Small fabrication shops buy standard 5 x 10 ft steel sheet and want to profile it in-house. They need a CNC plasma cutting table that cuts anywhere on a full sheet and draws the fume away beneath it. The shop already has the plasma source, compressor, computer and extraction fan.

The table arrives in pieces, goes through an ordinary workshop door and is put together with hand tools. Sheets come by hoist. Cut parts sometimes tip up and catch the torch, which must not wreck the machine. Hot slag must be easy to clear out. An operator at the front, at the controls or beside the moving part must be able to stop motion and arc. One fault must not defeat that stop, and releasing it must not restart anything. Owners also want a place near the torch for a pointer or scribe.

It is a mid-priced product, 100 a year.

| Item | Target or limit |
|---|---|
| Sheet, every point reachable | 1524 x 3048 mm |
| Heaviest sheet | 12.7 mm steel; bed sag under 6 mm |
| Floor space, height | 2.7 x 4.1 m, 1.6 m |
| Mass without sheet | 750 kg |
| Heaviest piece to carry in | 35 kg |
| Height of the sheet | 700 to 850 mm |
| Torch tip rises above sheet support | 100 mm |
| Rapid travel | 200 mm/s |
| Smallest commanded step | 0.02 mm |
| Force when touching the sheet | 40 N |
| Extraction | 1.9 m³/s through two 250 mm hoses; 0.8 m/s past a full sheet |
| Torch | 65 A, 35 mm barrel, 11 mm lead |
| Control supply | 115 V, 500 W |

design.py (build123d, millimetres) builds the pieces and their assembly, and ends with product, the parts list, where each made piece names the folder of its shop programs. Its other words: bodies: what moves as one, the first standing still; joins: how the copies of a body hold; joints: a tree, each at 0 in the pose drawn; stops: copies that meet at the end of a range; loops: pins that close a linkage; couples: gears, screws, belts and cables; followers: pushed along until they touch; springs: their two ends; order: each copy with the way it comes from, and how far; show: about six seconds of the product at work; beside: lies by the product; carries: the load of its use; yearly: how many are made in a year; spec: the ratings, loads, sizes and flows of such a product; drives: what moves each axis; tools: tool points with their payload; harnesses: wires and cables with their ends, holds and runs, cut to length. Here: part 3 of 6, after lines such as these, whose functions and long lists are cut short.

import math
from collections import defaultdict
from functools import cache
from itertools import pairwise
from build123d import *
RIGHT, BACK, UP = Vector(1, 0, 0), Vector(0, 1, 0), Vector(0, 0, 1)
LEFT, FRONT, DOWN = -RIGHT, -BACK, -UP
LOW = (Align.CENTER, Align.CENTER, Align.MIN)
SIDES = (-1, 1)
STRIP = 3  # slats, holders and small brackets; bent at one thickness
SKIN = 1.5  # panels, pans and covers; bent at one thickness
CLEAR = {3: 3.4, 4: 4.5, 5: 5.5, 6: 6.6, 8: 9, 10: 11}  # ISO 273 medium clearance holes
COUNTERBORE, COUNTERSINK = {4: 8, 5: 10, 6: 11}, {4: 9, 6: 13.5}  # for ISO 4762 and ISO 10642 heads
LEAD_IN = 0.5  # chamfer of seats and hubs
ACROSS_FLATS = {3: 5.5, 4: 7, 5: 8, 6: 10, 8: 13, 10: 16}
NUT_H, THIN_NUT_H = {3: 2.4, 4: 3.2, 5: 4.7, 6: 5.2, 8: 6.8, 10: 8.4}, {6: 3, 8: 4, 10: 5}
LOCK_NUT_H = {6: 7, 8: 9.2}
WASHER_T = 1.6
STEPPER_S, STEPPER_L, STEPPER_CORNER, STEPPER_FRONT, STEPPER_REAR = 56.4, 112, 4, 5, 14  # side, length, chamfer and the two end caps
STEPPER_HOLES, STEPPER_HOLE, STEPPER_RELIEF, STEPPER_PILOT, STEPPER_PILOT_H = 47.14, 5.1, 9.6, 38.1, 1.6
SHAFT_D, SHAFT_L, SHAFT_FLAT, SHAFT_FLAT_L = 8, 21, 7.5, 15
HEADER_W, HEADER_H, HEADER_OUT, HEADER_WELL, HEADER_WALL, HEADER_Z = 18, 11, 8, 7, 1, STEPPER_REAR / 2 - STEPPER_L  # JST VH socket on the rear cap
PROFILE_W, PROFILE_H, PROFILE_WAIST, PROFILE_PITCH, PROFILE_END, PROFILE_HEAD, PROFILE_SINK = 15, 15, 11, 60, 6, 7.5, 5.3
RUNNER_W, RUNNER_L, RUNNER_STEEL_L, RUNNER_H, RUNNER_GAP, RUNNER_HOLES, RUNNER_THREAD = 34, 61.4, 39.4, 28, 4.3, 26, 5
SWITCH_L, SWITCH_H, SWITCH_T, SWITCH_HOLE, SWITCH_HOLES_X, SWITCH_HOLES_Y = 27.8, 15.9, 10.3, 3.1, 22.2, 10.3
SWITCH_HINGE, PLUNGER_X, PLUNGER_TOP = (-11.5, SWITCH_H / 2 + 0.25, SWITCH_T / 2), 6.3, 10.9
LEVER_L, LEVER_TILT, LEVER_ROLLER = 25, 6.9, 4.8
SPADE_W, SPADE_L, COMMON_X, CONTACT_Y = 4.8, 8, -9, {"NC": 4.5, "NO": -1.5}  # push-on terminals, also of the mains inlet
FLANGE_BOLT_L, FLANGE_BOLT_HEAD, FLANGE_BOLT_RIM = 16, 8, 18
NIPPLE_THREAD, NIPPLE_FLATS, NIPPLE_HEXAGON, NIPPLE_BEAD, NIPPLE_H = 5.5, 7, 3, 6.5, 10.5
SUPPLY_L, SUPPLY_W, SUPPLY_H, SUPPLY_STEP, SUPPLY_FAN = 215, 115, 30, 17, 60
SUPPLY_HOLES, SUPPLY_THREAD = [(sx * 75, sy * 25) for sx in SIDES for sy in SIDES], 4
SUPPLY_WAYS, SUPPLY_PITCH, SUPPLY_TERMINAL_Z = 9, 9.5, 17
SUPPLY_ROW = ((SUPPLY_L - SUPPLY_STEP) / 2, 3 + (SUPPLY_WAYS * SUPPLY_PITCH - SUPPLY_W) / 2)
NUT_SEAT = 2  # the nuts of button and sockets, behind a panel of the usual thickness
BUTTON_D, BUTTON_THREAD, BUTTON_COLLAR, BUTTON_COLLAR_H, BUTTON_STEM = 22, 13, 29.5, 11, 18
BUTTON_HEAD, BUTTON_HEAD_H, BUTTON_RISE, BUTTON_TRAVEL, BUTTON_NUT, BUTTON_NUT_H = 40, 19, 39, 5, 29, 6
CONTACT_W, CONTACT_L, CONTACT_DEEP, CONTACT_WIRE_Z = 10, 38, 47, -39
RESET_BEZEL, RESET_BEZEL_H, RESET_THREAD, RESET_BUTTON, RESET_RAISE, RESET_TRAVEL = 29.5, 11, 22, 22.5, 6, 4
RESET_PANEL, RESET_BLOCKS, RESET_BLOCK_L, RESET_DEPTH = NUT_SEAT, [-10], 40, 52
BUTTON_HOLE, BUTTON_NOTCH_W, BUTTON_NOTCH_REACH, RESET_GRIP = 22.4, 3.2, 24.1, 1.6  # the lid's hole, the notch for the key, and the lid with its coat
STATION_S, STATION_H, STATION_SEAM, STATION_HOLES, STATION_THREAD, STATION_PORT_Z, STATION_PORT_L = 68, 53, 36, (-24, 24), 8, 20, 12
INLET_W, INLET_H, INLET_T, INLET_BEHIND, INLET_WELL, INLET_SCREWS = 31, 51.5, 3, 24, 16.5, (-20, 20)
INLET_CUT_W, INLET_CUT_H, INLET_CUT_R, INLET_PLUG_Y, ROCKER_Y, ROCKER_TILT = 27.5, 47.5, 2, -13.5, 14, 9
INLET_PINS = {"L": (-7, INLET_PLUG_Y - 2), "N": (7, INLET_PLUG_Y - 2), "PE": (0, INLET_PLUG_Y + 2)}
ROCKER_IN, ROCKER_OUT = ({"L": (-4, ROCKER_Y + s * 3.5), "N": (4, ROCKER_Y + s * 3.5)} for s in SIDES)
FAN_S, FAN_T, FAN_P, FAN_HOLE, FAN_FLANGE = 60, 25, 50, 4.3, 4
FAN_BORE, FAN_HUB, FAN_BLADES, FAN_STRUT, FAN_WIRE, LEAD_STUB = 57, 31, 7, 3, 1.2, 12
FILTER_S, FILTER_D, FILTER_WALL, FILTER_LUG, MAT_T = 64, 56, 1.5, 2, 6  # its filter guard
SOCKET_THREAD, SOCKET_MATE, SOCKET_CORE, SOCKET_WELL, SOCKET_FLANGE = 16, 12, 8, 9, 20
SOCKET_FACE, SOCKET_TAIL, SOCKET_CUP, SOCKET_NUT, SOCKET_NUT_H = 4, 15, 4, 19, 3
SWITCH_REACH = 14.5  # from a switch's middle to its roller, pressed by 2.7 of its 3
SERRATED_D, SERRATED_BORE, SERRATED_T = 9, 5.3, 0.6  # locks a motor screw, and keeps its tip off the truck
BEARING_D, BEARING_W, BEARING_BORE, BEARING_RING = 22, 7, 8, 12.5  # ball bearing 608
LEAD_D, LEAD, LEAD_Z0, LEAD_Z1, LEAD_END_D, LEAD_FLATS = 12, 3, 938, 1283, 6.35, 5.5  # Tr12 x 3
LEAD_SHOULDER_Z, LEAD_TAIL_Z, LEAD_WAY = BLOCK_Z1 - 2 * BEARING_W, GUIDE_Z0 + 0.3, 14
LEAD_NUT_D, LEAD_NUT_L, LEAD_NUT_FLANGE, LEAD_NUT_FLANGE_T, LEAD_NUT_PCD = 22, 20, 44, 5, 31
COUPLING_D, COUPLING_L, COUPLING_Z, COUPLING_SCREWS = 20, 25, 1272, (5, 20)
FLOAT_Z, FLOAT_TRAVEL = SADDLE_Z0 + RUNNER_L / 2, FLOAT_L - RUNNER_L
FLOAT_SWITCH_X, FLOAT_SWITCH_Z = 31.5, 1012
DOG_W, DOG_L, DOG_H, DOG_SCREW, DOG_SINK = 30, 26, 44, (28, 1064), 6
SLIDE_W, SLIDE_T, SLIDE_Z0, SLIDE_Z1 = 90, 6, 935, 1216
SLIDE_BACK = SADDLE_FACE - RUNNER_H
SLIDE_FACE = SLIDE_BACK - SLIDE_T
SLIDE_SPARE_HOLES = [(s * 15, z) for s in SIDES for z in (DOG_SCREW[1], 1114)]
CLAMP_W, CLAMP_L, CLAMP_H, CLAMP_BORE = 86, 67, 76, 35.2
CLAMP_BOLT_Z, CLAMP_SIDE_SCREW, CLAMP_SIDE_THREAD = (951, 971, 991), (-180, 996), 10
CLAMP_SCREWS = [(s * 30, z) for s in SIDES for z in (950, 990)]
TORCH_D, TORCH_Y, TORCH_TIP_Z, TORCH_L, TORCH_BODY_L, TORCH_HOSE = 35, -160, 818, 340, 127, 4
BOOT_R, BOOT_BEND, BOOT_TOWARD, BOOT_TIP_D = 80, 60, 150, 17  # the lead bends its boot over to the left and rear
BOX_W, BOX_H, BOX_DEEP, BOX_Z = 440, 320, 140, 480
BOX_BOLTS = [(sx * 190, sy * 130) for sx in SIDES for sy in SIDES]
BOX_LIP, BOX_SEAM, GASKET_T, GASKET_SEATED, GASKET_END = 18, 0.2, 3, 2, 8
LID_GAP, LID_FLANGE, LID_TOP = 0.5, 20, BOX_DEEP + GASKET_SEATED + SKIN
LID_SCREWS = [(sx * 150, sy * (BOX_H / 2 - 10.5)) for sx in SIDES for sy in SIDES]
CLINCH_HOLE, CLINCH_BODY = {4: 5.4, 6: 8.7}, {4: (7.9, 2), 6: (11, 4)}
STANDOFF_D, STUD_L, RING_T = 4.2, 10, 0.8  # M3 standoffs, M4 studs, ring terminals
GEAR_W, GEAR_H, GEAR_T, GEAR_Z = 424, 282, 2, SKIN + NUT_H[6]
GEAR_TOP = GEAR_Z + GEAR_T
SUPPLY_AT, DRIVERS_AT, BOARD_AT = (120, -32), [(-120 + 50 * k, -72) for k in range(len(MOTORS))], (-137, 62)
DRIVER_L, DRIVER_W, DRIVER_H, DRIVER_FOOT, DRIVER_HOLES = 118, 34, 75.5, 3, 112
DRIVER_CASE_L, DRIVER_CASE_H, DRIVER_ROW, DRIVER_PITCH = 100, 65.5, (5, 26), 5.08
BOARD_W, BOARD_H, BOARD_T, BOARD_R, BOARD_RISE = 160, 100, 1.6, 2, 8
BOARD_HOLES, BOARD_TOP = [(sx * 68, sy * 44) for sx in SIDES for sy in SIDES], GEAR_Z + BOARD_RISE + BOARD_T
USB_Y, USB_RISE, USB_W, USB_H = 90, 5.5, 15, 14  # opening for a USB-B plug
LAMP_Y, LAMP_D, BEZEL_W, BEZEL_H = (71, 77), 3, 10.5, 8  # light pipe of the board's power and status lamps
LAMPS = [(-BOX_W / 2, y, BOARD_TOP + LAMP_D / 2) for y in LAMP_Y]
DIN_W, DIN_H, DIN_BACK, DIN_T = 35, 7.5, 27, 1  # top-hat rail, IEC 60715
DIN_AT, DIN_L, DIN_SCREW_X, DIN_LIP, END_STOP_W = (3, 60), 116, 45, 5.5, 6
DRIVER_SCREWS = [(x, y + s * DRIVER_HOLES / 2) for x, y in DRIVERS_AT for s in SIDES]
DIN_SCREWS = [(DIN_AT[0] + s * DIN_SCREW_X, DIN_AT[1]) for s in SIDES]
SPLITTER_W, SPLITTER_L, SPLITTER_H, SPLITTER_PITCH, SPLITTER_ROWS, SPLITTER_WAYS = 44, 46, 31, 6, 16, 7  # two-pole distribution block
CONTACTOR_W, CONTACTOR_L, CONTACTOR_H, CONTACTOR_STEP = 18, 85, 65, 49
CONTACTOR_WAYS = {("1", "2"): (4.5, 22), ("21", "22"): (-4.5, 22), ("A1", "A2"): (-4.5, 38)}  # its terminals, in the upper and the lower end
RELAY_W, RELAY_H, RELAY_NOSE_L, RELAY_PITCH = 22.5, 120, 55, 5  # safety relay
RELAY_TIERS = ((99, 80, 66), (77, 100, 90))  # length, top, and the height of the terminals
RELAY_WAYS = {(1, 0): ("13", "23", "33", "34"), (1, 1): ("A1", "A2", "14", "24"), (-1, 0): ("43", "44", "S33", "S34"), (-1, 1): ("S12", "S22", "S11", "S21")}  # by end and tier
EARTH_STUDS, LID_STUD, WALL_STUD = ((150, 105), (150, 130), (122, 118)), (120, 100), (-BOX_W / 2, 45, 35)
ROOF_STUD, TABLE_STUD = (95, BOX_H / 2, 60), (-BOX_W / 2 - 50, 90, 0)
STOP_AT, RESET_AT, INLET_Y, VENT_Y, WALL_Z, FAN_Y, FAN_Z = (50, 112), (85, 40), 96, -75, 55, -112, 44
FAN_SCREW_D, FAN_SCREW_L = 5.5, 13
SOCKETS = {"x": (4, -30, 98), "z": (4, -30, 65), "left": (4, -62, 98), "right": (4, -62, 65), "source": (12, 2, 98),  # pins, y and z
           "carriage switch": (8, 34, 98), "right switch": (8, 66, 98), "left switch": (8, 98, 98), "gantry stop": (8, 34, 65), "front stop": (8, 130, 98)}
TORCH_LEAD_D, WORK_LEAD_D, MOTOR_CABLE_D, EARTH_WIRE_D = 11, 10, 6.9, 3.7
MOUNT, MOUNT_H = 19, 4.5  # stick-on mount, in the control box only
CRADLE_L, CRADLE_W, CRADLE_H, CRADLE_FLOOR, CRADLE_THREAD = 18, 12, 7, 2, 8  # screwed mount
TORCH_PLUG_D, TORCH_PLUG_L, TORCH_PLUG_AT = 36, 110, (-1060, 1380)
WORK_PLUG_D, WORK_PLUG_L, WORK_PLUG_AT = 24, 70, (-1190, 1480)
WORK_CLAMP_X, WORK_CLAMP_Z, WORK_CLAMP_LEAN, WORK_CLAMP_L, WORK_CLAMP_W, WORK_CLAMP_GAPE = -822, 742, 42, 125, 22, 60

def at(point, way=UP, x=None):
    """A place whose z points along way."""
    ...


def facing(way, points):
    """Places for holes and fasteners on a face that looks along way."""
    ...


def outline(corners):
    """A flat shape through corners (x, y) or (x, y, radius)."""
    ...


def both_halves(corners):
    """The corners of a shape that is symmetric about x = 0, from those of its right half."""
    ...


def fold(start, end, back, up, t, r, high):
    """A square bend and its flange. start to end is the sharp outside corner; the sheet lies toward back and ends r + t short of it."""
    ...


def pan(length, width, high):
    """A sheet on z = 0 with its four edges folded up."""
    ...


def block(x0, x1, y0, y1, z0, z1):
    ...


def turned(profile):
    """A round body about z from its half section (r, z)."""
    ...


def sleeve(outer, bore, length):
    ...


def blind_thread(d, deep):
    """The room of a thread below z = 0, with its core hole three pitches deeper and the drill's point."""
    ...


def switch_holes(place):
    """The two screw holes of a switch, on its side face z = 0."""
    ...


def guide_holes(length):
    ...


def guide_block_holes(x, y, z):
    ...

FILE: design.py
def make_slide_plate():
    with BuildPart() as plate:
        add(block(-SLIDE_W / 2, SLIDE_W / 2, SLIDE_FACE, SLIDE_BACK, 0, SLIDE_Z1 - SLIDE_Z0))
        with Locations(*facing(FRONT, guide_block_holes(0, SLIDE_FACE, FLOAT_Z - SLIDE_Z0))):  # square block 15 table
            CounterSinkHole(CLEAR[4] / 2, COUNTERSINK[4] / 2, counter_sink_angle=90)
        with Locations(*facing(FRONT, [(x, SLIDE_FACE, z - SLIDE_Z0) for x, z in CLAMP_SCREWS])):
            Hole(CLEAR[6] / 2)
        with Locations(*facing(FRONT, [(x, SLIDE_FACE, z - SLIDE_Z0) for x, z in (DOG_SCREW, *SLIDE_SPARE_HOLES)])):
            Hole(5 / 2)
    return plate.part


def make_switch_dog():
    x0, (screw_x, screw_z) = RUNNER_W / 2 + 0.5, DOG_SCREW
    with BuildPart() as dog:
        add(block(x0, x0 + DOG_W, SLIDE_BACK, SLIDE_BACK + DOG_L, 0, DOG_H))
        with Locations(at((screw_x, SLIDE_BACK + DOG_L, screw_z - FLOAT_SWITCH_Z - SWITCH_REACH), BACK)):  # wide for its M5 screw, so that the dog can be set
            CounterBoreHole(CLEAR[6] / 2, COUNTERBORE[6] / 2, DOG_SINK)
    return dog.part


def make_torch_block():
    side_y, side_z = CLAMP_SIDE_SCREW
    with BuildPart() as clamp:
        add(block(-CLAMP_W / 2, CLAMP_W / 2, SLIDE_FACE - CLAMP_L, SLIDE_FACE, 0, CLAMP_H))
        with Locations((0, TORCH_Y)):  # takes a 35 mm machine torch
            Hole(CLAMP_BORE / 2)
        chamfer(clamp.edges().filter_by(GeomType.CIRCLE), LEAD_IN)
        with Locations(*facing(FRONT, [(0, SLIDE_FACE - CLAMP_L, z - SLIDE_Z0) for z in CLAMP_BOLT_Z])):
            Hole(8 / 2, CLAMP_L / 2)
        with Locations(*facing(BACK, [(x, SLIDE_FACE, z - SLIDE_Z0) for x, z in CLAMP_SCREWS])):
            add(blind_thread(6, 12), mode=Mode.SUBTRACT)
        with Locations(at((CLAMP_W / 2, side_y, side_z - SLIDE_Z0), RIGHT)):  # spare screw, for an ohmic sensing lead
            add(blind_thread(5, CLAMP_SIDE_THREAD), mode=Mode.SUBTRACT)
    return clamp.part


def make_lead_screw():
    """Tr12 x 3 at its major diameter. Above the shoulder at z = 0 are a journal, an M8 thread and a coupling end; at the tail is a second journal."""
    low, tail, neck, top = (z - LEAD_SHOULDER_Z for z in (LEAD_Z0, LEAD_TAIL_Z, COUPLING_Z - 0.5, LEAD_Z1))
    journal, crest = BEARING_BORE / 2, LEAD_D / 2
    with BuildPart() as screw:
        add(turned([(0, low), (journal - LEAD_IN, low), (journal, low + LEAD_IN), (journal, tail), (crest - LEAD / 2, tail), (crest, tail + LEAD / 2), (crest, 0),
                    (journal, 0), (journal, neck), (LEAD_END_D / 2, neck), (LEAD_END_D / 2, top), (0, top)]))
        with Locations((0, 0, neck + 1)), GridLocations(0, LEAD_FLATS + LEAD_D, 1, 2):  # flats for a spanner, and for the coupling's screw
            Box(LEAD_D, LEAD_D, top - neck, align=LOW, mode=Mode.SUBTRACT)
    return screw.part


def make_lead_nut():
    with BuildPart() as nut:
        with BuildSketch():
            Circle(LEAD_NUT_FLANGE / 2)
            Rectangle(LEAD_NUT_FLANGE + 1, LEAD_NUT_D + 1, mode=Mode.INTERSECT)
        extrude(amount=-LEAD_NUT_FLANGE_T)
        Cylinder(LEAD_NUT_D / 2, LEAD_NUT_L, align=LOW)
        chamfer(nut.edges().sort_by(Axis.Z)[-1], LEAD_IN)
        Hole(LEAD_D / 2)
        with GridLocations(LEAD_NUT_PCD, 0, 2, 1):
            Hole(CLEAR[4] / 2)
    return nut.part


def make_coupling():
    """A slit beam coupling, bored for the screw below and the motor above."""
    half = LEAD_Z1 + 0.5 - COUPLING_Z
    with BuildPart() as coupling:
        add(turned([(LEAD_END_D / 2, 0), (COUPLING_D / 2, 0), (COUPLING_D / 2, COUPLING_L), (SHAFT_D / 2, COUPLING_L), (SHAFT_D / 2, half), (LEAD_END_D / 2, half)]))
        with Locations(*[(4 * (-1) ** k, 0, 9 + 1.8 * k) for k in range(5)]):
            Box(COUPLING_D, COUPLING_D + 1, 0.5, mode=Mode.SUBTRACT)
        with Locations(*facing(BACK, [(0, COUPLING_D / 2, z) for z in COUPLING_SCREWS])):
            Hole(4 / 2, COUPLING_D / 2)
    return coupling.part


def make_bearing_inner_ring(shoulder, width):
    return sleeve(shoulder, BEARING_BORE, width)


def make_bearing_outer_ring(shoulder, d, width):
    r, seal = d / 2, shoulder / 2 + 0.25
    return turned([(seal, 0), (r - 0.3, 0), (r, 0.3), (r, width - 0.3), (r - 0.3, width), (seal, width)])


# ---------------------------------------------------------------- machine torch, with its tip at z = 0


def make_torch_shield():
    return turned([(2, 0), (5, 0), (11, 12), (11, 20), (9.5, 20), (9.5, 12.5), (4.3, 1.5), (2, 1.5)])


def make_torch_cap():
    return turned([(6, 14), (9.5, 14), (9.5, 20), (12, 20), (13, 24), (13, 40), (11, 40), (11, 24), (8, 21), (8, 16), (6, 16)])


def make_torch_nozzle():
    return turned([(0.6, 3), (3, 3), (5.8, 10), (5.8, 16), (7.5, 16), (7.5, 19), (4.5, 19), (4.5, 10), (2, 5), (0.6, 5)])


def make_torch_swirl_ring():
    with BuildPart() as ring:
        add(turned([(4.1, 19), (7.5, 19), (7.5, 30), (4.1, 30)]))
        with Locations(*[Rot(0, 0, 90 * k) * at((2.5, 6, 25), BACK) for k in range(4)]):  # tangential air holes
            Hole(0.5, 4)
    return ring.part


def make_torch_electrode():
    return turned([(0, 6), (1.8, 6), (3.3, 10.5), (3.3, 27), (4, 27), (4, 30), (3, 30), (3, 38), (0, 38)])


def make_torch_body():
    with BuildPart() as body:
        add(turned([(3, 30), (11, 30), (11, 40), (15, 40), (16.5, 44), (16.5, 115), (15, 115), (15, TORCH_BODY_L), (3, TORCH_BODY_L), (3, 42), (0, 42), (0, 38), (3, 38)]))
        with Locations(*[(s * 9, 0, 30) for s in SIDES]):  # air ways from the middle bore to the cap
            Hole(1, 17)
        with Locations(at((0, 0, 46), RIGHT)):
            Hole(1.5, 10.5)
    return body.part


def make_torch_sleeve():
    return turned([(15, 115), (TORCH_D / 2, 115), (TORCH_D / 2, TORCH_L), (15, TORCH_L)])


def boot_place(share):
    """The place so far along the boot's bend, with z along the lead."""
    return Pos(0, 0, TORCH_L) * Rot(0, 0, BOOT_TOWARD) * Pos(BOOT_R, 0) * Rot(0, share * BOOT_BEND, 0) * Pos(-BOOT_R, 0)


def torch_lead(bore=0):
    """The lead from the torch's body up to the boot's tip."""
    with BuildPart() as lead:
        with BuildLine():
            Line((0, 0, TORCH_BODY_L), (0, 0, TORCH_L))
            ThreePointArc(*[boot_place(share).position for share in (0, 0.5, 1)])
        with BuildSketch(Plane.XY.offset(TORCH_BODY_L)):
            Circle(TORCH_LEAD_D / 2)
            if bore:
                Circle(bore / 2, mode=Mode.SUBTRACT)
        sweep()
    return lead.part


def make_torch_boot():
    with BuildPart() as boot:
        for share in (0, 0.25, 0.5, 0.75, 1):
            with BuildSketch(Plane(boot_place(share))):
                Circle((TORCH_D - share * (TORCH_D - BOOT_TIP_D)) / 2)
        loft()
        with Locations((0, 0, TORCH_L - 10)):  # spigot in the sleeve
            Cylinder(15, 10, align=LOW)
        add(torch_lead(), mode=Mode.SUBTRACT)
    return boot.part


def make_torch_lead_end():  # air hose and conductors
    return torch_lead(TORCH_HOSE)


def lead_plug(d, length, lead):
    """A plug for the plasma source; its lead enters at z = 0."""
    r, grip = d / 2, 0.85 * length
    return turned([(0, 0), (lead / 2 + 1.5, 0), (0.7 * r, 0.3 * length), (r, 0.35 * length), (r, grip), (0.4 * r, grip), (0.4 * r, length), (0, length)])


def make_torch_plug():
    return lead_plug(TORCH_PLUG_D, TORCH_PLUG_L, TORCH_LEAD_D)


def make_work_plug():
    return lead_plug(WORK_PLUG_D, WORK_PLUG_L, WORK_LEAD_D)


def make_work_clamp():
    bite, end = STRIP / 2, WORK_CLAMP_GAPE / 2
    with BuildPart() as clamp:
        with BuildSketch(Plane.YZ):
            add(outline([(bite, -8), (bite + 3, -8), (19, 38, 20), (12, 64, 20), (end + 3, WORK_CLAMP_L), (end - 3, WORK_CLAMP_L), (6, 64), (13, 38, 10), (bite, 4)]))
            mirror(about=Plane.YZ)
            with Locations((0, 62)):
                Circle(10)
                Circle(3, mode=Mode.SUBTRACT)
        extrude(amount=WORK_CLAMP_W / 2, both=True)
    return clamp.part


def make_tie_cradle():
    with BuildPart() as cradle:
        with BuildSketch():
            RectangleRounded(CRADLE_L, CRADLE_W, 2)
        extrude(amount=CRADLE_H)
        with Locations((0, 0, CRADLE_H)):
            CounterBoreHole(CLEAR[4] / 2, COUNTERBORE[4] / 2, CRADLE_H - CRADLE_FLOOR)
        with Locations((0, 0, CRADLE_H - 2)):  # the tie passes over the screw's head
            Box(5, CRADLE_W, 1.5, mode=Mode.SUBTRACT)
    return cradle.part


def make_tie_mount():
    with BuildPart() as mount:
        Box(MOUNT, MOUNT, 1.2, align=LOW)
        Box(13, 6, MOUNT_H, align=LOW)
        with Locations((0, 0, 1.2)):
            Box(9, 6, 2.2, align=LOW, mode=Mode.SUBTRACT)
    return mount.part


# ---------------------------------------------------------------- control box

FAN_PLACE = at((SKIN - BOX_W / 2, FAN_Y, FAN_Z), RIGHT, UP)
INLET_PLACE = at((BOX_W / 2, INLET_Y, WALL_Z), RIGHT, DOWN)
USB_PLACE = at((-BOX_W / 2, USB_Y, BOARD_TOP + USB_RISE), LEFT)
SUPPLY_PLACE = Pos(*SUPPLY_AT, GEAR_TOP) * Rot(0, 0, 90)
BUTTON_PLACE, RESET_PLACE = Pos(*STOP_AT, LID_TOP) * Rot(0, 0, 90), Pos(*RESET_AT, LID_TOP)
DIN_PLACE = Pos(*DIN_AT, GEAR_TOP + DIN_H - DIN_LIP)
DIN_ROW = (("End stop", END_STOP_W), ("Safety relay", RELAY_W), ("Distribution block", SPLITTER_W), ("Contactor", CONTACTOR_W), ("Contactor", CONTACTOR_W), ("End stop", END_STOP_W))
DIN_X = [(sum(width for _, width in DIN_ROW[:k]) - sum(width for _, width in DIN_ROW[k + 1:])) / 2 for k in range(len(DIN_ROW))]
SOCKET_PLACES = {name: at((-BOX_W / 2, y, z), LEFT) for name, (_, y, z) in SOCKETS.items()}
GRILLES = [at((-BOX_W / 2, FAN_Y, FAN_Z), LEFT), at((BOX_W / 2, VENT_Y, WALL_Z), RIGHT)]  # the fan blows in, so that any leak blows out

def make_control_box():
    """A deep pan with a lip along its top and bottom walls, on which the lid is screwed. The walls meet at their inside corners and are welded."""
    x = BOX_W / 2 - 2 * SKIN
    with BuildPart() as box:
        add(pan(BOX_W, BOX_H, BOX_DEEP - 2 * SKIN))
        for s in SIDES:
            add(fold((-x, s * BOX_H / 2, BOX_DEEP), (x, s * BOX_H / 2, BOX_DEEP), DOWN, FRONT * s, SKIN, SKIN, BOX_LIP))
        with Locations((0, 0, 3 * SKIN)):
            with GridLocations(BOX_W - SKIN, 0, 2, 1):
                Box(SKIN, BOX_H - 2 * (SKIN + BOX_SEAM), BOX_DEEP - 3 * SKIN, align=LOW)
            with GridLocations(0, BOX_H - SKIN, 1, 2):
                Box(BOX_W - 2 * (SKIN + BOX_SEAM), SKIN, BOX_DEEP - 6 * SKIN, align=LOW)
        with Locations(*BOX_BOLTS):
            Hole(CLEAR[6] / 2)
        with Locations(*SOCKET_PLACES.values()):
            Hole(SOCKET_THREAD / 2 + 0.1, SKIN)
        with Locations(*facing(LEFT, LAMPS)):
            Hole(LAMP_D / 2 + 0.1, SKIN)
        with Locations(at(WALL_STUD, LEFT), at(ROOF_STUD, BACK)):  # for the earth studs
            Hole(4 / 2, SKIN)
        with Locations((0, 0, BOX_DEEP)), Locations(*LID_SCREWS):
            Hole(CLINCH_HOLE[4] / 2, SKIN)
        with BuildSketch(*map(Plane, GRILLES)):
            Circle(FILTER_D / 2 - 2)
            with GridLocations(0, 9, 1, 5):
                Rectangle(FILTER_D, 2, mode=Mode.SUBTRACT)
            with GridLocations(FAN_P, FAN_P, 2, 2):
                Circle(FAN_SCREW_D / 2 + 0.25)
        extrude(amount=-SKIN, mode=Mode.SUBTRACT)
        with BuildSketch(Plane(USB_PLACE)):
            RectangleRounded(USB_W, USB_H, 1)
        extrude(amount=-SKIN, mode=Mode.SUBTRACT)
        with BuildSketch(Plane(INLET_PLACE)):  # C14 inlet
            RectangleRounded(INLET_CUT_W, INLET_CUT_H, INLET_CUT_R)
            with Locations(*[(x, 0) for x in INLET_SCREWS]):
                Circle(CLEAR[3] / 2)
        extrude(amount=-SKIN, mode=Mode.SUBTRACT)
    return box.part


def make_box_lid():
    grown = 2 * (LID_GAP + SKIN)
    with BuildPart() as lid:
        add(pan(BOX_W + grown, BOX_H + grown, LID_FLANGE))
        with Locations(*LID_SCREWS):
            Hole(CLEAR[4] / 2)
        with Locations(*[(x, -y) for x, y in (STOP_AT, RESET_AT)]):
            Hole(BUTTON_HOLE / 2)
        with Locations((RESET_AT[0], -RESET_AT[1])):
            Box(BUTTON_NOTCH_W, BUTTON_NOTCH_REACH - BUTTON_HOLE / 2, SKIN, align=(Align.CENTER, Align.MAX, Align.MIN), mode=Mode.SUBTRACT)
        with Locations((LID_STUD[0], -LID_STUD[1])):  # for the earth stud
            Hole(4 / 2)
    return lid.part


def make_lid_gasket():  # foam at its free size; the lid squeezes it by a third
    with BuildPart() as gasket:
        with BuildSketch():
            Rectangle(BOX_W, BOX_H)
            Rectangle(BOX_W - 2 * GASKET_END, BOX_H - 2 * BOX_LIP, mode=Mode.SUBTRACT)
            with Locations(*LID_SCREWS):
                Circle(CLEAR[4] / 2, mode=Mode.SUBTRACT)
        extrude(amount=GASKET_T)
    return gasket.part


def make_usb_collar():  # closes round the plug's body
    with BuildPart() as collar:
        with BuildSketch():
            RectangleRounded(USB_W + 6, USB_H + 8, 2)
            RectangleRounded(USB_W - 4, USB_H - 4, 1, mode=Mode.SUBTRACT)
        extrude(amount=GASKET_T)
    return collar.part


def make_light_pipe():
    """Two pipes on one bezel, with the origin on the first."""
    pitch = LAMP_Y[1] - LAMP_Y[0]
    with BuildPart() as pipe:
        with BuildSketch(), Locations((-pitch / 2, 0)):
            RectangleRounded(BEZEL_W, BEZEL_H, 2)
        extrude(amount=1)
        with BuildSketch(), Locations((0, 0), (-pitch, 0)):
            Circle(LAMP_D / 2)
        extrude(amount=-SKIN - 1)
    return pipe.part


def make_filter_guard():
    """A louvred cup that holds the mat against the box's grille."""
    with BuildPart() as guard:
        with BuildSketch():
            RectangleRounded(FILTER_S, FILTER_S, 6)
            with GridLocations(FAN_P, FAN_P, 2, 2):
                Circle(FAN_SCREW_D / 2 + 0.15, mode=Mode.SUBTRACT)
        extrude(amount=FILTER_LUG)
        Cylinder(FILTER_D / 2 + FILTER_WALL, MAT_T + FILTER_WALL, align=LOW)
        Cylinder(FILTER_D / 2, MAT_T, align=LOW, mode=Mode.SUBTRACT)
        with BuildSketch(Plane.XY.offset(MAT_T)):
            Circle(FILTER_D / 2 - 2)
            with GridLocations(0, 9, 1, 5):
                Rectangle(FILTER_D, FILTER_WALL, mode=Mode.SUBTRACT)
        extrude(amount=FILTER_WALL, mode=Mode.SUBTRACT)
    return guard.part


def make_filter_mat():
    with BuildPart() as mat:
        Cylinder(FILTER_D / 2, MAT_T, align=LOW)
    return mat.part


def make_gear_plate():
    with BuildPart() as plate:
        with BuildSketch():
            RectangleRounded(GEAR_W, GEAR_H, 5)
        extrude(amount=GEAR_T)
        with Locations(*BOX_BOLTS):
            Hole(CLEAR[6] / 2)
        with Locations(SUPPLY_PLACE), Locations(*SUPPLY_HOLES):
            Hole(CLEAR[4] / 2)
        with Locations(*DRIVER_SCREWS, *DIN_SCREWS):
            Hole(CLINCH_HOLE[4] / 2)
        with Locations(*EARTH_STUDS):
            Hole(4 / 2)
        with Locations(BOARD_AT), Locations(*BOARD_HOLES):
            Hole(STANDOFF_D / 2)
    return plate.part


def make_motion_board():
    with BuildPart() as board:
        with BuildSketch():
            RectangleRounded(BOARD_W, BOARD_H, BOARD_R)
            with Locations(*BOARD_HOLES):
                Circle(3.2 / 2, mode=Mode.SUBTRACT)
        extrude(amount=BOARD_T)
    return board.part


def make_stepper_driver():
    """Stands on the edge of its finned heat sink, with two rows of terminals on top: supply and motor toward +y, signals toward -y."""
    row_x, row_y = DRIVER_ROW
    with BuildPart() as driver:
        Box(DRIVER_W, DRIVER_L, DRIVER_FOOT, align=LOW)
        Box(DRIVER_W, DRIVER_CASE_L, DRIVER_CASE_H, align=LOW)
        with Locations(*[(-DRIVER_W / 2, 0, 12 + 7 * k) for k in range(7)]):
            Box(14, DRIVER_L, 4, mode=Mode.SUBTRACT)
        with Locations(*[(row_x, s * row_y, DRIVER_CASE_H) for s in SIDES]):
            Box(12, 32, DRIVER_H - DRIVER_CASE_H, align=LOW)
        with Locations(*[(row_x, s * row_y, DRIVER_H) for s in SIDES]), GridLocations(0, DRIVER_PITCH, 1, 6):
            Hole(1.5, 7)
        with GridLocations(0, DRIVER_HOLES, 1, 2):
            Hole(CLEAR[4] / 2, DRIVER_FOOT)
    return driver.part


def make_terminal_rail():
    back, brim = DIN_BACK / 2, DIN_W / 2
    with BuildPart() as rail:
        with BuildSketch(Plane.YZ):
            add(outline(both_halves([(back, 0), (back, DIN_H - DIN_T), (brim, DIN_H - DIN_T), (brim, DIN_H), (back - DIN_T, DIN_H), (back - DIN_T, DIN_T)])))
        extrude(amount=DIN_L / 2, both=True)
        with GridLocations(2 * DIN_SCREW_X, 0, 2, 1):
            Hole(CLEAR[4] / 2)
    return rail.part


def rail_foot(width, high, length=SPLITTER_L):
    """A housing whose lips take the brims of a top-hat rail along x."""
    with BuildPart() as housing:
        Box(width, length, high, align=LOW)
        chamfer(housing.edges().filter_by(Axis.X).group_by(Axis.Z)[-1], 6)
        Box(width, DIN_W - 3, DIN_LIP, align=LOW, mode=Mode.SUBTRACT)
        with Locations((0, 0, DIN_LIP - DIN_T)):
            Box(width, DIN_W, DIN_T, align=LOW, mode=Mode.SUBTRACT)
    return housing.part


def make_distribution_block():
    """Two rows of linked push-in terminals: +48 V toward +y, 0 V toward -y."""
    with BuildPart() as terminals:
        add(rail_foot(SPLITTER_W, SPLITTER_H))
        with Locations((0, 0, SPLITTER_H)), GridLocations(SPLITTER_PITCH, SPLITTER_ROWS, SPLITTER_WAYS, 2):
            Hole(2, 10)
    return terminals.part


def make_contactor():
    with BuildPart() as contactor:
        add(rail_foot(CONTACTOR_W, CONTACTOR_STEP, CONTACTOR_L))
        with Locations((0, 0, CONTACTOR_STEP)):
            Box(CONTACTOR_W, 45, CONTACTOR_H - CONTACTOR_STEP, align=LOW)
            with GridLocations(9, 62, 2, 2):  # sunk terminal screws
                Hole(2.75, 5)
        with Locations(*[at((x, s * CONTACTOR_L / 2, z), BACK * s) for x, z in CONTACTOR_WAYS.values() for s in SIDES]):
            Hole(2, 10)
    return contactor.part


def relay_mouths():
    """Where the wire of each terminal enters the safety relay."""
    return {way: Vector((k - 1.5) * RELAY_PITCH, s * RELAY_TIERS[tier][0] / 2, RELAY_TIERS[tier][2]) for (s, tier), ways in RELAY_WAYS.items() for k, way in enumerate(ways)}


def make_safety_relay():
    (foot_l, foot_h, _), (tier_l, tier_h, _) = RELAY_TIERS
    with BuildPart() as relay:
        add(rail_foot(RELAY_W, foot_h, foot_l))
        with Locations((0, 0, foot_h)):
            Box(RELAY_W, tier_l, tier_h - foot_h, align=LOW)
            Box(RELAY_W, RELAY_NOSE_L, RELAY_H - foot_h, align=LOW)
        for length, top, _ in RELAY_TIERS:  # sunk terminal screws
            with Locations((0, 0, top)), GridLocations(RELAY_PITCH, length - 17, 4, 2):
                Hole(1.75, 5)
        with Locations(*[at(mouth, (0, mouth.Y, 0)) for mouth in relay_mouths().values()]):
            Hole(1.75, 10)
    return relay.part


def make_end_stop():
    return rail_foot(END_STOP_W, SPLITTER_H - 6)


# ---------------------------------------------------------------- fasteners


def socket_screw(d, length, head, key, key_deep):
    """A shank below z = 0 under a round head (r, z), with a hexagon socket."""
    tip, top = min(0.12 * d, 0.6), head[-1][1]
    with BuildPart() as screw:
        add(turned([(0, -length), (d / 2 - tip, -length), (d / 2, tip - length), *head, (0, top)]))
        with BuildSketch(Plane.XY.offset(top)):
            RegularPolygon(key / 2, 6, major_radius=False)
        extrude(amount=-key_deep, mode=Mode.SUBTRACT)
    return screw.part


def make_cap_screw(d, length):  # ISO 4762
    r, key = {3: (2.75, 2.5), 4: (3.5, 3), 5: (4.25, 4), 6: (5, 5)}[d]
    return socket_screw(d, length, [(d / 2, 0), (r, 0), (r, 0.9 * d), (r - 0.08 * d, d)], key, 0.55 * d)


def make_button_screw(d, length):  # ISO 7380
    r, key = {3: (2.85, 2), 4: (3.8, 2.5), 5: (4.75, 3), 6: (5.25, 4), 8: (7, 5)}[d]
    high = 0.55 * d
    return socket_screw(d, length, [(d / 2, 0), (r, 0), (r, 0.15 * high), (0.82 * r, 0.7 * high, 0.6 * d), (0.43 * r, high)], key, 0.6 * high)


def make_countersunk_screw(d, length):  # ISO 10642
    return socket_screw(d, length, [(d / 2, -0.62 * d), (1.12 * d, 0)], {3: 2, 4: 2.5, 6: 4}[d], 0.44 * d)


def make_set_screw(d, length):  # ISO 4026
    return socket_screw(d, length, [(d / 2, 0)], d / 2, d / 2)


def hexagon(d, high):
    corner, flat, edge = ACROSS_FLATS[d] / math.sqrt(3) + 0.01, ACROSS_FLATS[d] / 2 - 0.05, 0.1 * d
    with BuildPart() as head:
        with BuildSketch():
            RegularPolygon(ACROSS_FLATS[d] / 2, 6, major_radius=False)
        extrude(amount=high)
        add(turned([(0, 0), (flat, 0), (corner, edge), (corner, high - edge), (flat, high), (0, high)]), mode=Mode.INTERSECT)
    return head.part


def make_hex_bolt(d, length):  # ISO 4017
    with BuildPart() as bolt:
        add(hexagon(d, {6: 4, 8: 5.3}[d]))
        add(turned([(0, -length), (d / 2 - 0.6, -length), (d / 2, 0.6 - length), (d / 2, 0), (0, 0)]))
    return bolt.part


def make_nut(d, high=None):  # ISO 4032, or ISO 4035 at its lower height
    with BuildPart() as nut:
        add(hexagon(d, high or NUT_H[d]))
        Hole(d / 2)
    return nut.part


def make_lock_nut(d):  # ISO 7040
    body, high = NUT_H[d], LOCK_NUT_H[d]
    with BuildPart() as nut:
        add(hexagon(d, body))
        with Locations((0, 0, body)):
            Cone(0.47 * ACROSS_FLATS[d], 0.4 * ACROSS_FLATS[d], high - body, align=LOW)
        Hole(d / 2)
    return nut.part


def make_serrated_washer():
    return sleeve(SERRATED_D, SERRATED_BORE, SERRATED_T)


def make_washer(d):  # ISO 7089
    return sleeve(2 * d, d + 0.4, WASHER_T)


def make_clinch_nut(d):
    shank, (across, high) = CLINCH_HOLE[d] / 2, CLINCH_BODY[d]
    return turned([(d / 2, -0.9), (shank, -0.9), (shank, 0), (across / 2, 0), (across / 2, high), (d / 2, high)])


def make_standoff():
    return sleeve(STANDOFF_D, 3, BOARD_RISE)


def make_clinch_stud():
    return turned([(0, 0), (2, 0), (2, STUD_L - 0.5), (1.5, STUD_L), (0, STUD_L)])


def make_fan_screw():  # ISO 7049 tapping screw
    r = FAN_SCREW_D / 2
    with BuildPart() as screw:
        add(turned([(0, -FAN_SCREW_L), (0.55, -FAN_SCREW_L), (r, 4.4 - FAN_SCREW_L), (r, 0), (5.2, 0), (5.2, 2.6), (3.5, 4.55), (0, 4.55)]))
        with Locations((0, 0, 4.55)), PolarLocations(0, 2, angular_range=180):
            Box(FAN_SCREW_D, 1.2, 4, mode=Mode.SUBTRACT)
    return screw.part


def make_flange_bolt():  # DIN 6921 M8
    rim = FLANGE_BOLT_RIM / 2
    with BuildPart() as bolt:
        add(hexagon(8, FLANGE_BOLT_HEAD))
        add(turned([(0, -FLANGE_BOLT_L), (3, -FLANGE_BOLT_L), (4, 1 - FLANGE_BOLT_L), (4, 0), (rim, 0), (rim, 1.2), (6, 2.5), (0, 2.5)]))
    return bolt.part


def make_grease_nipple():  # DIN 71412 A M6
    bead = NIPPLE_BEAD / 2
    with BuildPart() as nipple:
        with BuildSketch():
            RegularPolygon(NIPPLE_FLATS / 2, 6, major_radius=False, rotation=30)
        extrude(amount=NIPPLE_HEXAGON)
        add(turned([(0, -NIPPLE_THREAD), (2.4, -NIPPLE_THREAD), (3, 0.6 - NIPPLE_THREAD), (3, NIPPLE_HEXAGON), (2.5, 4.4), (2.5, 5.8), (bead, 6.8), (bead, 7.9),
                    (1.6, NIPPLE_H), (1, NIPPLE_H), (1, NIPPLE_H - 0.5), (0, NIPPLE_H - 0.5)]))
        with Locations((0, 0, NIPPLE_H - 0.9)):  # the ball that closes it
            Sphere(0.9)
        with Locations(at((0, 0, -NIPPLE_THREAD), DOWN)):
            Hole(1.25, NIPPLE_THREAD + NIPPLE_HEXAGON)
    return nipple.part


# ---------------------------------------------------------------- catalogue units


def stepper_body(top, length):
    """A length of the motor behind its flange, relieved at the corners for the screws' heads."""
    with BuildPart() as body:
        with BuildSketch(Plane.XY.offset(top)) as section:
            Rectangle(STEPPER_S, STEPPER_S)
            chamfer(section.vertices(), STEPPER_CORNER)
            with PolarLocations(STEPPER_HOLES / math.sqrt(2) + STEPPER_RELIEF / 2, 4, 45):
                SlotCenterToCenter(STEPPER_RELIEF, STEPPER_RELIEF, mode=Mode.SUBTRACT)
        extrude(amount=-length)
    return body.part


def make_motor_caps():
    with BuildPart() as caps:
        with BuildSketch() as flange:
            Rectangle(STEPPER_S, STEPPER_S)
            chamfer(flange.vertices(), STEPPER_CORNER)
            with GridLocations(STEPPER_HOLES, STEPPER_HOLES, 2, 2):
                Circle(STEPPER_HOLE / 2, mode=Mode.SUBTRACT)
        extrude(amount=-STEPPER_FRONT)
        Cylinder(STEPPER_PILOT / 2, STEPPER_PILOT_H, align=LOW)
        with Locations((0, 0, STEPPER_PILOT_H)):
            CounterBoreHole(SHAFT_D / 2 + 0.1, 7, 0.6, STEPPER_PILOT_H + STEPPER_FRONT - 1)
        add(stepper_body(STEPPER_REAR - STEPPER_L, STEPPER_REAR))
    return caps.part


def make_motor_stator():
    return stepper_body(-STEPPER_FRONT, STEPPER_L - STEPPER_FRONT - STEPPER_REAR)


def make_motor_shaft():
    r, root = SHAFT_D / 2, 1.2 - STEPPER_FRONT
    with BuildPart() as shaft:
        add(turned([(0, root), (r, root), (r, SHAFT_L - LEAD_IN), (r - LEAD_IN, SHAFT_L), (0, SHAFT_L)]))
        add(block(-r, r, SHAFT_FLAT - r, SHAFT_D, SHAFT_L - SHAFT_FLAT_L, SHAFT_L), mode=Mode.SUBTRACT)
    return shaft.part


def make_motor_socket():
    with BuildPart() as header:
        with Locations(at((0, -STEPPER_S / 2, HEADER_Z), FRONT)):
            Box(HEADER_W, HEADER_H, HEADER_OUT, align=LOW)
            with Locations((0, 0, HEADER_OUT - HEADER_WELL)):
                Box(HEADER_W - 2 * HEADER_WALL, HEADER_H - 2 * HEADER_WALL, HEADER_WELL, align=LOW, mode=Mode.SUBTRACT)
    return header.part


def profile_bar(length, play=0):
    """The rail's section along x, grown by the play."""
    side, waist, top = PROFILE_W / 2 + play, PROFILE_WAIST / 2 + play, PROFILE_H + play
    with BuildPart() as bar:
        with BuildSketch(Plane.YZ):
            add(outline(both_halves([(side, -play), (side, 6.8), (waist, 8.7), (waist, 10.2), (side, 12), (side, top - 0.8), (side - 0.8, top)])))
        extrude(amount=length / 2, both=True)
    return bar.part


def make_profile_rail(length):
    with BuildPart() as rail:
        add(profile_bar(length))
        with Locations(*[(x, 0, PROFILE_H) for x in guide_holes(length)]):
            CounterBoreHole(CLEAR[4] / 2, PROFILE_HEAD / 2, PROFILE_SINK)
    return rail.part


def make_guide_block():
    high = RUNNER_H - RUNNER_GAP
    with BuildPart() as runner:
        with Locations((0, 0, RUNNER_GAP)):
            Box(RUNNER_STEEL_L, RUNNER_W, high, align=LOW)
            chamfer(runner.edges().filter_by(Axis.X).group_by(Axis.Z)[-1], LEAD_IN)
            Box(RUNNER_L, RUNNER_W - 1, high - 1.2, align=LOW)  # end caps and wipers
            with GridLocations(RUNNER_L - 2.2, 0, 2, 1):  # the line between them
                Box(0.3, RUNNER_W, high, align=LOW, mode=Mode.SUBTRACT)
                Box(0.3, RUNNER_W - 2, high - 2, align=LOW)
        add(profile_bar(RUNNER_L, 0.15), mode=Mode.SUBTRACT)
        with Locations((0, 0, RUNNER_H)), GridLocations(RUNNER_HOLES, RUNNER_HOLES, 2, 2):
            Hole(4 / 2, RUNNER_THREAD)
    return runner.part


def make_switch_body():
    x, y, middle = SWITCH_HINGE
    spades = [at((COMMON_X, -SWITCH_H / 2, middle), RIGHT, FRONT), *[at((SWITCH_L / 2, v, middle), BACK, RIGHT) for v in CONTACT_Y.values()]]
    with BuildPart() as body:
        with BuildSketch():
            RectangleRounded(SWITCH_L, SWITCH_H, 1)
            with Locations(*switch_holes(Pos())):
                Circle(SWITCH_HOLE / 2, mode=Mode.SUBTRACT)
        extrude(amount=SWITCH_T)
        with Locations((x, y, 0), (x, y, SWITCH_T - 2.4)):  # ears that hold the lever's pin
            Box(3, 2, 2.4, align=LOW)
        with Locations(SWITCH_HINGE):
            Cylinder(0.8, SWITCH_T - 2, mode=Mode.SUBTRACT)
        with Locations((0, 0, SWITCH_T)):  # sunk field for the ratings
            Box(14, 8, 0.5, mode=Mode.SUBTRACT)
        with Locations(at((PLUNGER_X, SWITCH_H / 2, middle), BACK)):
            Hole(2, 6)
        with BuildSketch(*map(Plane, spades)):
            Rectangle(2 * SPADE_L, SPADE_W)
            with Locations((SPADE_L - 3, 0)):
                Circle(0.8, mode=Mode.SUBTRACT)
        extrude(amount=0.25, both=True)
    return body.part


def make_switch_lever():
    with BuildPart() as lever:
        with Locations(Pos(SWITCH_HINGE) * Rot(0, 0, LEVER_TILT)):
            Cylinder(0.7, SWITCH_T - 2.2)  # the pin that it swings on
            with Locations((LEVER_L / 2, 0.65)):
                Box(LEVER_L, 0.5, 4.4)
            with Locations(*[(LEVER_L, 2.1, s * 1.95) for s in SIDES]):  # cheeks
                Box(3, 3.4, 0.5)
            with Locations((LEVER_L, 1.2 + LEVER_ROLLER / 2)):  # the roller and its rivet
                Cylinder(LEVER_ROLLER / 2, 3.2)
                Cylinder(0.8, 5)
        with Locations(at((PLUNGER_X, PLUNGER_TOP, SWITCH_T / 2), FRONT)):  # the plunger goes down with the lever
            Cylinder(1.5, 4, align=LOW)
    return lever.part


def make_power_supply():
    row_x, row_y = SUPPLY_ROW
    with BuildPart() as supply:
        Box(SUPPLY_L, SUPPLY_W, 1.5, align=LOW)
        with Locations((-SUPPLY_STEP / 2, 0)):
            Box(SUPPLY_L - SUPPLY_STEP, SUPPLY_W, SUPPLY_H, align=LOW)
        with Locations((row_x - 1, row_y)):  # barrier strip
            Box(SUPPLY_STEP - 2, SUPPLY_WAYS * SUPPLY_PITCH, SUPPLY_TERMINAL_Z, align=LOW)
            with GridLocations(0, SUPPLY_PITCH, 1, SUPPLY_WAYS + 1):
                Box(SUPPLY_STEP - 2, 1.5, SUPPLY_H - 5, align=LOW)
        with Locations((row_x, row_y, SUPPLY_TERMINAL_Z)), GridLocations(0, SUPPLY_PITCH, 1, SUPPLY_WAYS):  # its slotted screws
            Cylinder(3.3, 2.5, align=LOW)
            with Locations((0, 0, 2.5)):
                Box(5.7, 1, 1.6, mode=Mode.SUBTRACT)
        with Locations(at((SUPPLY_L / 2 - SUPPLY_STEP, SUPPLY_W / 2 - 5, SUPPLY_H / 2), RIGHT)):  # trimmer
            Cylinder(2.5, 4, align=LOW)
        with BuildSketch(Plane.XY.offset(SUPPLY_H)):  # the fan's grille, and the vents
            with Locations(((SUPPLY_FAN - SUPPLY_L) / 2 + 8, 0)):
                for ring in range(3):
                    Circle(SUPPLY_FAN / 2 - 6.5 * ring)
                    Circle(SUPPLY_FAN / 2 - 6.5 * ring - 4, mode=Mode.SUBTRACT)
                Rectangle(SUPPLY_FAN, 3, mode=Mode.SUBTRACT)
                Rectangle(3, SUPPLY_FAN, mode=Mode.SUBTRACT)
            with Locations((26, 0)), GridLocations(8, 8, 14, 12):
                Circle(2.5)
        extrude(amount=-1.5, mode=Mode.SUBTRACT)
        with Locations(*facing(DOWN, SUPPLY_HOLES)):
            Hole(4 / 2, SUPPLY_THREAD)
    return supply.part


def make_supply_terminal_cover():
    x0, x1, top = SUPPLY_L / 2 - SUPPLY_STEP + 0.3, SUPPLY_L / 2, SUPPLY_H - 0.5
    with BuildPart() as cover:
        with BuildSketch(Plane.XZ.offset(-SUPPLY_ROW[1])):
            add(outline([(x0, top), (x0, top - 1.2), (x1 - 1.2, top - 1.2), (x1 - 1.2, top - 7), (x1, top - 7), (x1, top)]))
        extrude(amount=(SUPPLY_WAYS * SUPPLY_PITCH + 1.5) / 2, both=True)
    return cover.part


def make_reset_barrel():
    with BuildPart() as barrel:
        with Locations((0, 0, RESET_BEZEL_H / 2)):
            Cylinder(RESET_BEZEL / 2, RESET_BEZEL_H)
        chamfer(barrel.edges().sort_by(Axis.Z)[-1], 2.2)
        with Locations((0, 0, -9)):
            Cylinder(RESET_THREAD / 2, 18)
        with Locations((0, 0, 1)):
            Cylinder(RESET_BUTTON / 2 + 0.15, 20, align=(Align.CENTER, Align.CENTER, Align.MIN), mode=Mode.SUBTRACT)
        with Locations((0, RESET_THREAD / 2, -0.8)):
            Box(3, 2.4, 1.6)  # key for the notch in the panel
    return barrel.part


def make_reset_button():
    with BuildPart() as button:
        with Locations((0, 0, 1.2 + RESET_TRAVEL)):
            Cylinder(RESET_BUTTON / 2, RESET_BEZEL_H + RESET_RAISE - 1.2 - RESET_TRAVEL, align=(Align.CENTER, Align.CENTER, Align.MIN))
        fillet(button.edges().sort_by(Axis.Z)[-1], 0.8)
    return button.part


def make_reset_nut():
    with BuildPart() as nut:
        with BuildSketch(Plane.XY.offset(-RESET_PANEL)):
            Circle(14)
            with PolarLocations(14, 12):
                Circle(1, mode=Mode.SUBTRACT)  # grips for the ring spanner
            Circle(RESET_THREAD / 2 + 0.05, mode=Mode.SUBTRACT)
        extrude(amount=-5)
    return nut.part


def make_reset_blocks():
    with BuildPart() as blocks:
        with BuildSketch(Plane.XY.offset(-14)):
            RectangleRounded(30, RESET_BLOCK_L, 2)  # collar that clips on the barrel
        extrude(amount=-10)
        with Locations((0, 0, -14)):
            Cylinder(RESET_THREAD / 2 + 0.05, 8, mode=Mode.SUBTRACT)
        with Locations(*[(x, 0, -12 - RESET_DEPTH / 2) for x in RESET_BLOCKS]):
            Box(9.6, RESET_BLOCK_L - 2, RESET_DEPTH - 24)
        with Locations(*[(x, s * (RESET_BLOCK_L / 2 - 6), -RESET_DEPTH) for x in RESET_BLOCKS for s in (-1, 1)]):
            Cylinder(3.3, 8, mode=Mode.SUBTRACT)  # terminal screws
        with Locations(*[(x, s * (RESET_BLOCK_L / 2 - 6), -RESET_DEPTH + 3) for x in RESET_BLOCKS for s in (-1, 1)]):
            Cylinder(2.8, 2.4)
            Box(6, 0.8, 1.2, align=(Align.CENTER, Align.CENTER, Align.MAX), mode=Mode.SUBTRACT)
    return blocks.part


def make_stop_button_body():
    stem, floor = BUTTON_STEM / 2 + 0.15, BUTTON_COLLAR_H - BUTTON_TRAVEL - 1
    return turned([(0, -BUTTON_THREAD), (BUTTON_D / 2, -BUTTON_THREAD), (BUTTON_D / 2, 0), (BUTTON_COLLAR / 2, 0), (BUTTON_COLLAR / 2, BUTTON_COLLAR_H, 1.2),
                   (stem, BUTTON_COLLAR_H), (stem, floor), (0, floor)])


def make_stop_button_head():
    foot, under = BUTTON_COLLAR_H - 0.8, BUTTON_RISE - BUTTON_HEAD_H
    with BuildPart() as head:
        add(turned([(0, foot), (BUTTON_STEM / 2, foot), (BUTTON_STEM / 2, under), (BUTTON_HEAD / 2, under, 1.5), (BUTTON_HEAD / 2, BUTTON_RISE, BUTTON_HEAD_H / 2), (0, BUTTON_RISE)]))
        with BuildSketch(Plane.XY.offset(BUTTON_RISE)):  # arrows that show the way to turn
            for angle in (0, 120, 240):
                SlotArc(CenterArc((0, 0), 7.5, angle, 60), 1.4)
            with PolarLocations(7.5, 3):
                RegularPolygon(2.8, 3, rotation=30)
        extrude(amount=-0.7, mode=Mode.SUBTRACT)
    return head.part


def make_stop_station():
    with BuildPart() as station:
        with BuildSketch():
            RectangleRounded(STATION_S, STATION_S, 6)
        extrude(amount=STATION_H)
        fillet(station.edges().group_by(Axis.Z)[-1], 2)
        with BuildSketch(Plane.XY.offset(STATION_SEAM)):  # the cover's seam
            Rectangle(STATION_S, STATION_S)
            RectangleRounded(STATION_S - 1, STATION_S - 1, 5.5, mode=Mode.SUBTRACT)
        extrude(amount=0.6, mode=Mode.SUBTRACT)
        with Locations((0, 0, STATION_H)):
            add(make_stop_button_body())
            with GridLocations(STATION_S - 14, STATION_S - 14, 2, 2):  # its sunk screws
                Hole(3, 4)
        with Locations(at((0, STATION_S / 2, STATION_PORT_Z), BACK)):
            Cylinder(SOCKET_THREAD / 2, SOCKET_FACE, align=LOW)
            Cylinder(SOCKET_MATE / 2, STATION_PORT_L, align=LOW)
        with Locations(*facing(DOWN, [(0, y) for y in STATION_HOLES])):
            Hole(4 / 2, STATION_THREAD)
    return station.part


def make_stop_button_nut():
    with BuildPart() as nut:
        with BuildSketch(Plane.XY.offset(-NUT_SEAT)):
            Circle(BUTTON_NUT / 2)
            Circle(BUTTON_D / 2, mode=Mode.SUBTRACT)
            with PolarLocations(BUTTON_NUT / 2, 12):
                Circle(BUTTON_NUT / 20, mode=Mode.SUBTRACT)
        extrude(amount=-BUTTON_NUT_H)
    return nut.part


def make_stop_button_contacts():
    with BuildPart() as contacts:
        with BuildSketch(Plane.XY.offset(-BUTTON_THREAD)):  # coupling on the body's end
            RectangleRounded(BUTTON_COLLAR, BUTTON_COLLAR, 2)
        extrude(amount=-6)
        with Locations((0, 0, -CONTACT_DEEP)), GridLocations(CONTACT_W, 0, 2, 1):
            Box(CONTACT_W - 0.3, CONTACT_L, CONTACT_DEEP - BUTTON_THREAD - 6, align=LOW)
        with Locations((0, 0, CONTACT_WIRE_Z)), GridLocations(CONTACT_W, CONTACT_L, 2, 2):  # the wires go in at the blocks' ends
            Box(4.5, 12, 4.5, mode=Mode.SUBTRACT)
        with Locations((0, 0, 1 - CONTACT_DEEP)), GridLocations(CONTACT_W, CONTACT_L - 10, 2, 2):  # sunk terminal screws
            Cylinder(3.25, 4, mode=Mode.SUBTRACT)
            Cylinder(2.75, 2, align=LOW)
            Box(5.5, 1, 1.6, mode=Mode.SUBTRACT)
    return contacts.part


def make_mains_inlet():
    with BuildPart() as inlet:
        with BuildSketch():
            RectangleRounded(INLET_W, INLET_H, 2)
            with Locations(*[(x, 0) for x in INLET_SCREWS]):
                Circle(5)
            make_hull()
        extrude(amount=INLET_T)
        with BuildSketch():
            RectangleRounded(INLET_CUT_W - 0.4, INLET_CUT_H - 0.4, INLET_CUT_R + 0.3)
        extrude(amount=-INLET_BEHIND)
        with BuildSketch(Plane((0, INLET_PLUG_Y, INLET_T))):
            add(outline(both_halves([(12.3, -8.3), (12.3, 3.3), (7.3, 8.3)])))
        extrude(amount=-INLET_WELL, mode=Mode.SUBTRACT)
        with Locations((0, 0, INLET_T - INLET_WELL)), Locations(*INLET_PINS.values()):
            Box(2, 4, 15, align=LOW)
        with Locations((0, 0, -INLET_BEHIND)), Locations(*INLET_PINS.values(), *ROCKER_IN.values(), *ROCKER_OUT.values()):
            Box(0.8, SPADE_W, 2 * SPADE_L)
        with Locations((0, ROCKER_Y, INLET_T)):  # the rocker's well
            Box(19.2, 13, 18, mode=Mode.SUBTRACT)
        with Locations(*[(x, 0, INLET_T) for x in INLET_SCREWS]):
            CounterSinkHole(CLEAR[3] / 2, 3.4, counter_sink_angle=90)
        with BuildSketch(Plane.XY.offset(INLET_T)):  # the fuse drawer and its notch
            Rectangle(24, 8)
            Rectangle(23, 7, mode=Mode.SUBTRACT)
            with Locations((0, -3)):
                Rectangle(7, 2)
        extrude(amount=-1.5, mode=Mode.SUBTRACT)
    return inlet.part


def make_mains_rocker():
    with BuildPart() as rocker:
        with BuildSketch(Plane.XZ):
            Polygon((-8.2, -3), (8.2, -3), (8.8, 3.2), (0, 1.8), (-8.8, 3.2), align=None)
        extrude(amount=6.3, both=True)
    return rocker.part


def make_fan_frame():
    with BuildPart() as frame:
        with BuildSketch(Plane.XY, Plane.XY.offset(FAN_T - FAN_FLANGE)):
            RectangleRounded(FAN_S, FAN_S, 4)
        extrude(amount=FAN_FLANGE)
        Cylinder(FAN_S / 2 - 0.2, FAN_T, align=LOW)
        Hole(FAN_BORE / 2)
        Cylinder(FAN_HUB / 2, FAN_STRUT, align=LOW)  # the motor's base, on three struts
        with PolarLocations((FAN_BORE + 1) / 4, 3, -90):
            Box((FAN_BORE + 1) / 2, 4, FAN_STRUT, align=LOW)
        with GridLocations(FAN_P, FAN_P, 2, 2):
            Hole(FAN_HOLE / 2)
        add(block(-FAN_WIRE - 0.05, FAN_WIRE + 0.05, -FAN_S, 1 - FAN_HUB / 2, 0, FAN_WIRE + 0.05), mode=Mode.SUBTRACT)  # the leads' channel
    return frame.part


def make_fan_rotor():
    low, high = FAN_STRUT + 0.4, FAN_T - 0.5
    with BuildPart() as blade:
        for r, lean in ((FAN_HUB / 2 - 0.6, 48), (FAN_BORE / 2 + 1, 28)):
            half = (high - low - 2) / 2 / math.sin(math.radians(lean))
            with BuildSketch(Plane((r, 0, (low + high) / 2), BACK.rotate(Axis.X, lean), RIGHT)):
                with BuildLine():
                    ThreePointArc((-half, 0), (0, half / 7 + 0.9), (half, 0))
                    ThreePointArc((half, 0), (0, half / 7), (-half, 0))
                make_face()
        loft()
        Cylinder(FAN_BORE / 2 - 0.8, FAN_T, align=LOW, mode=Mode.INTERSECT)
    with BuildPart() as rotor:
        add(turned([(0, low), (FAN_HUB / 2, low), (FAN_HUB / 2, high, 1.2), (0, high)]))
        with PolarLocations(0, FAN_BLADES):
            add(blade.part)
    return rotor.part
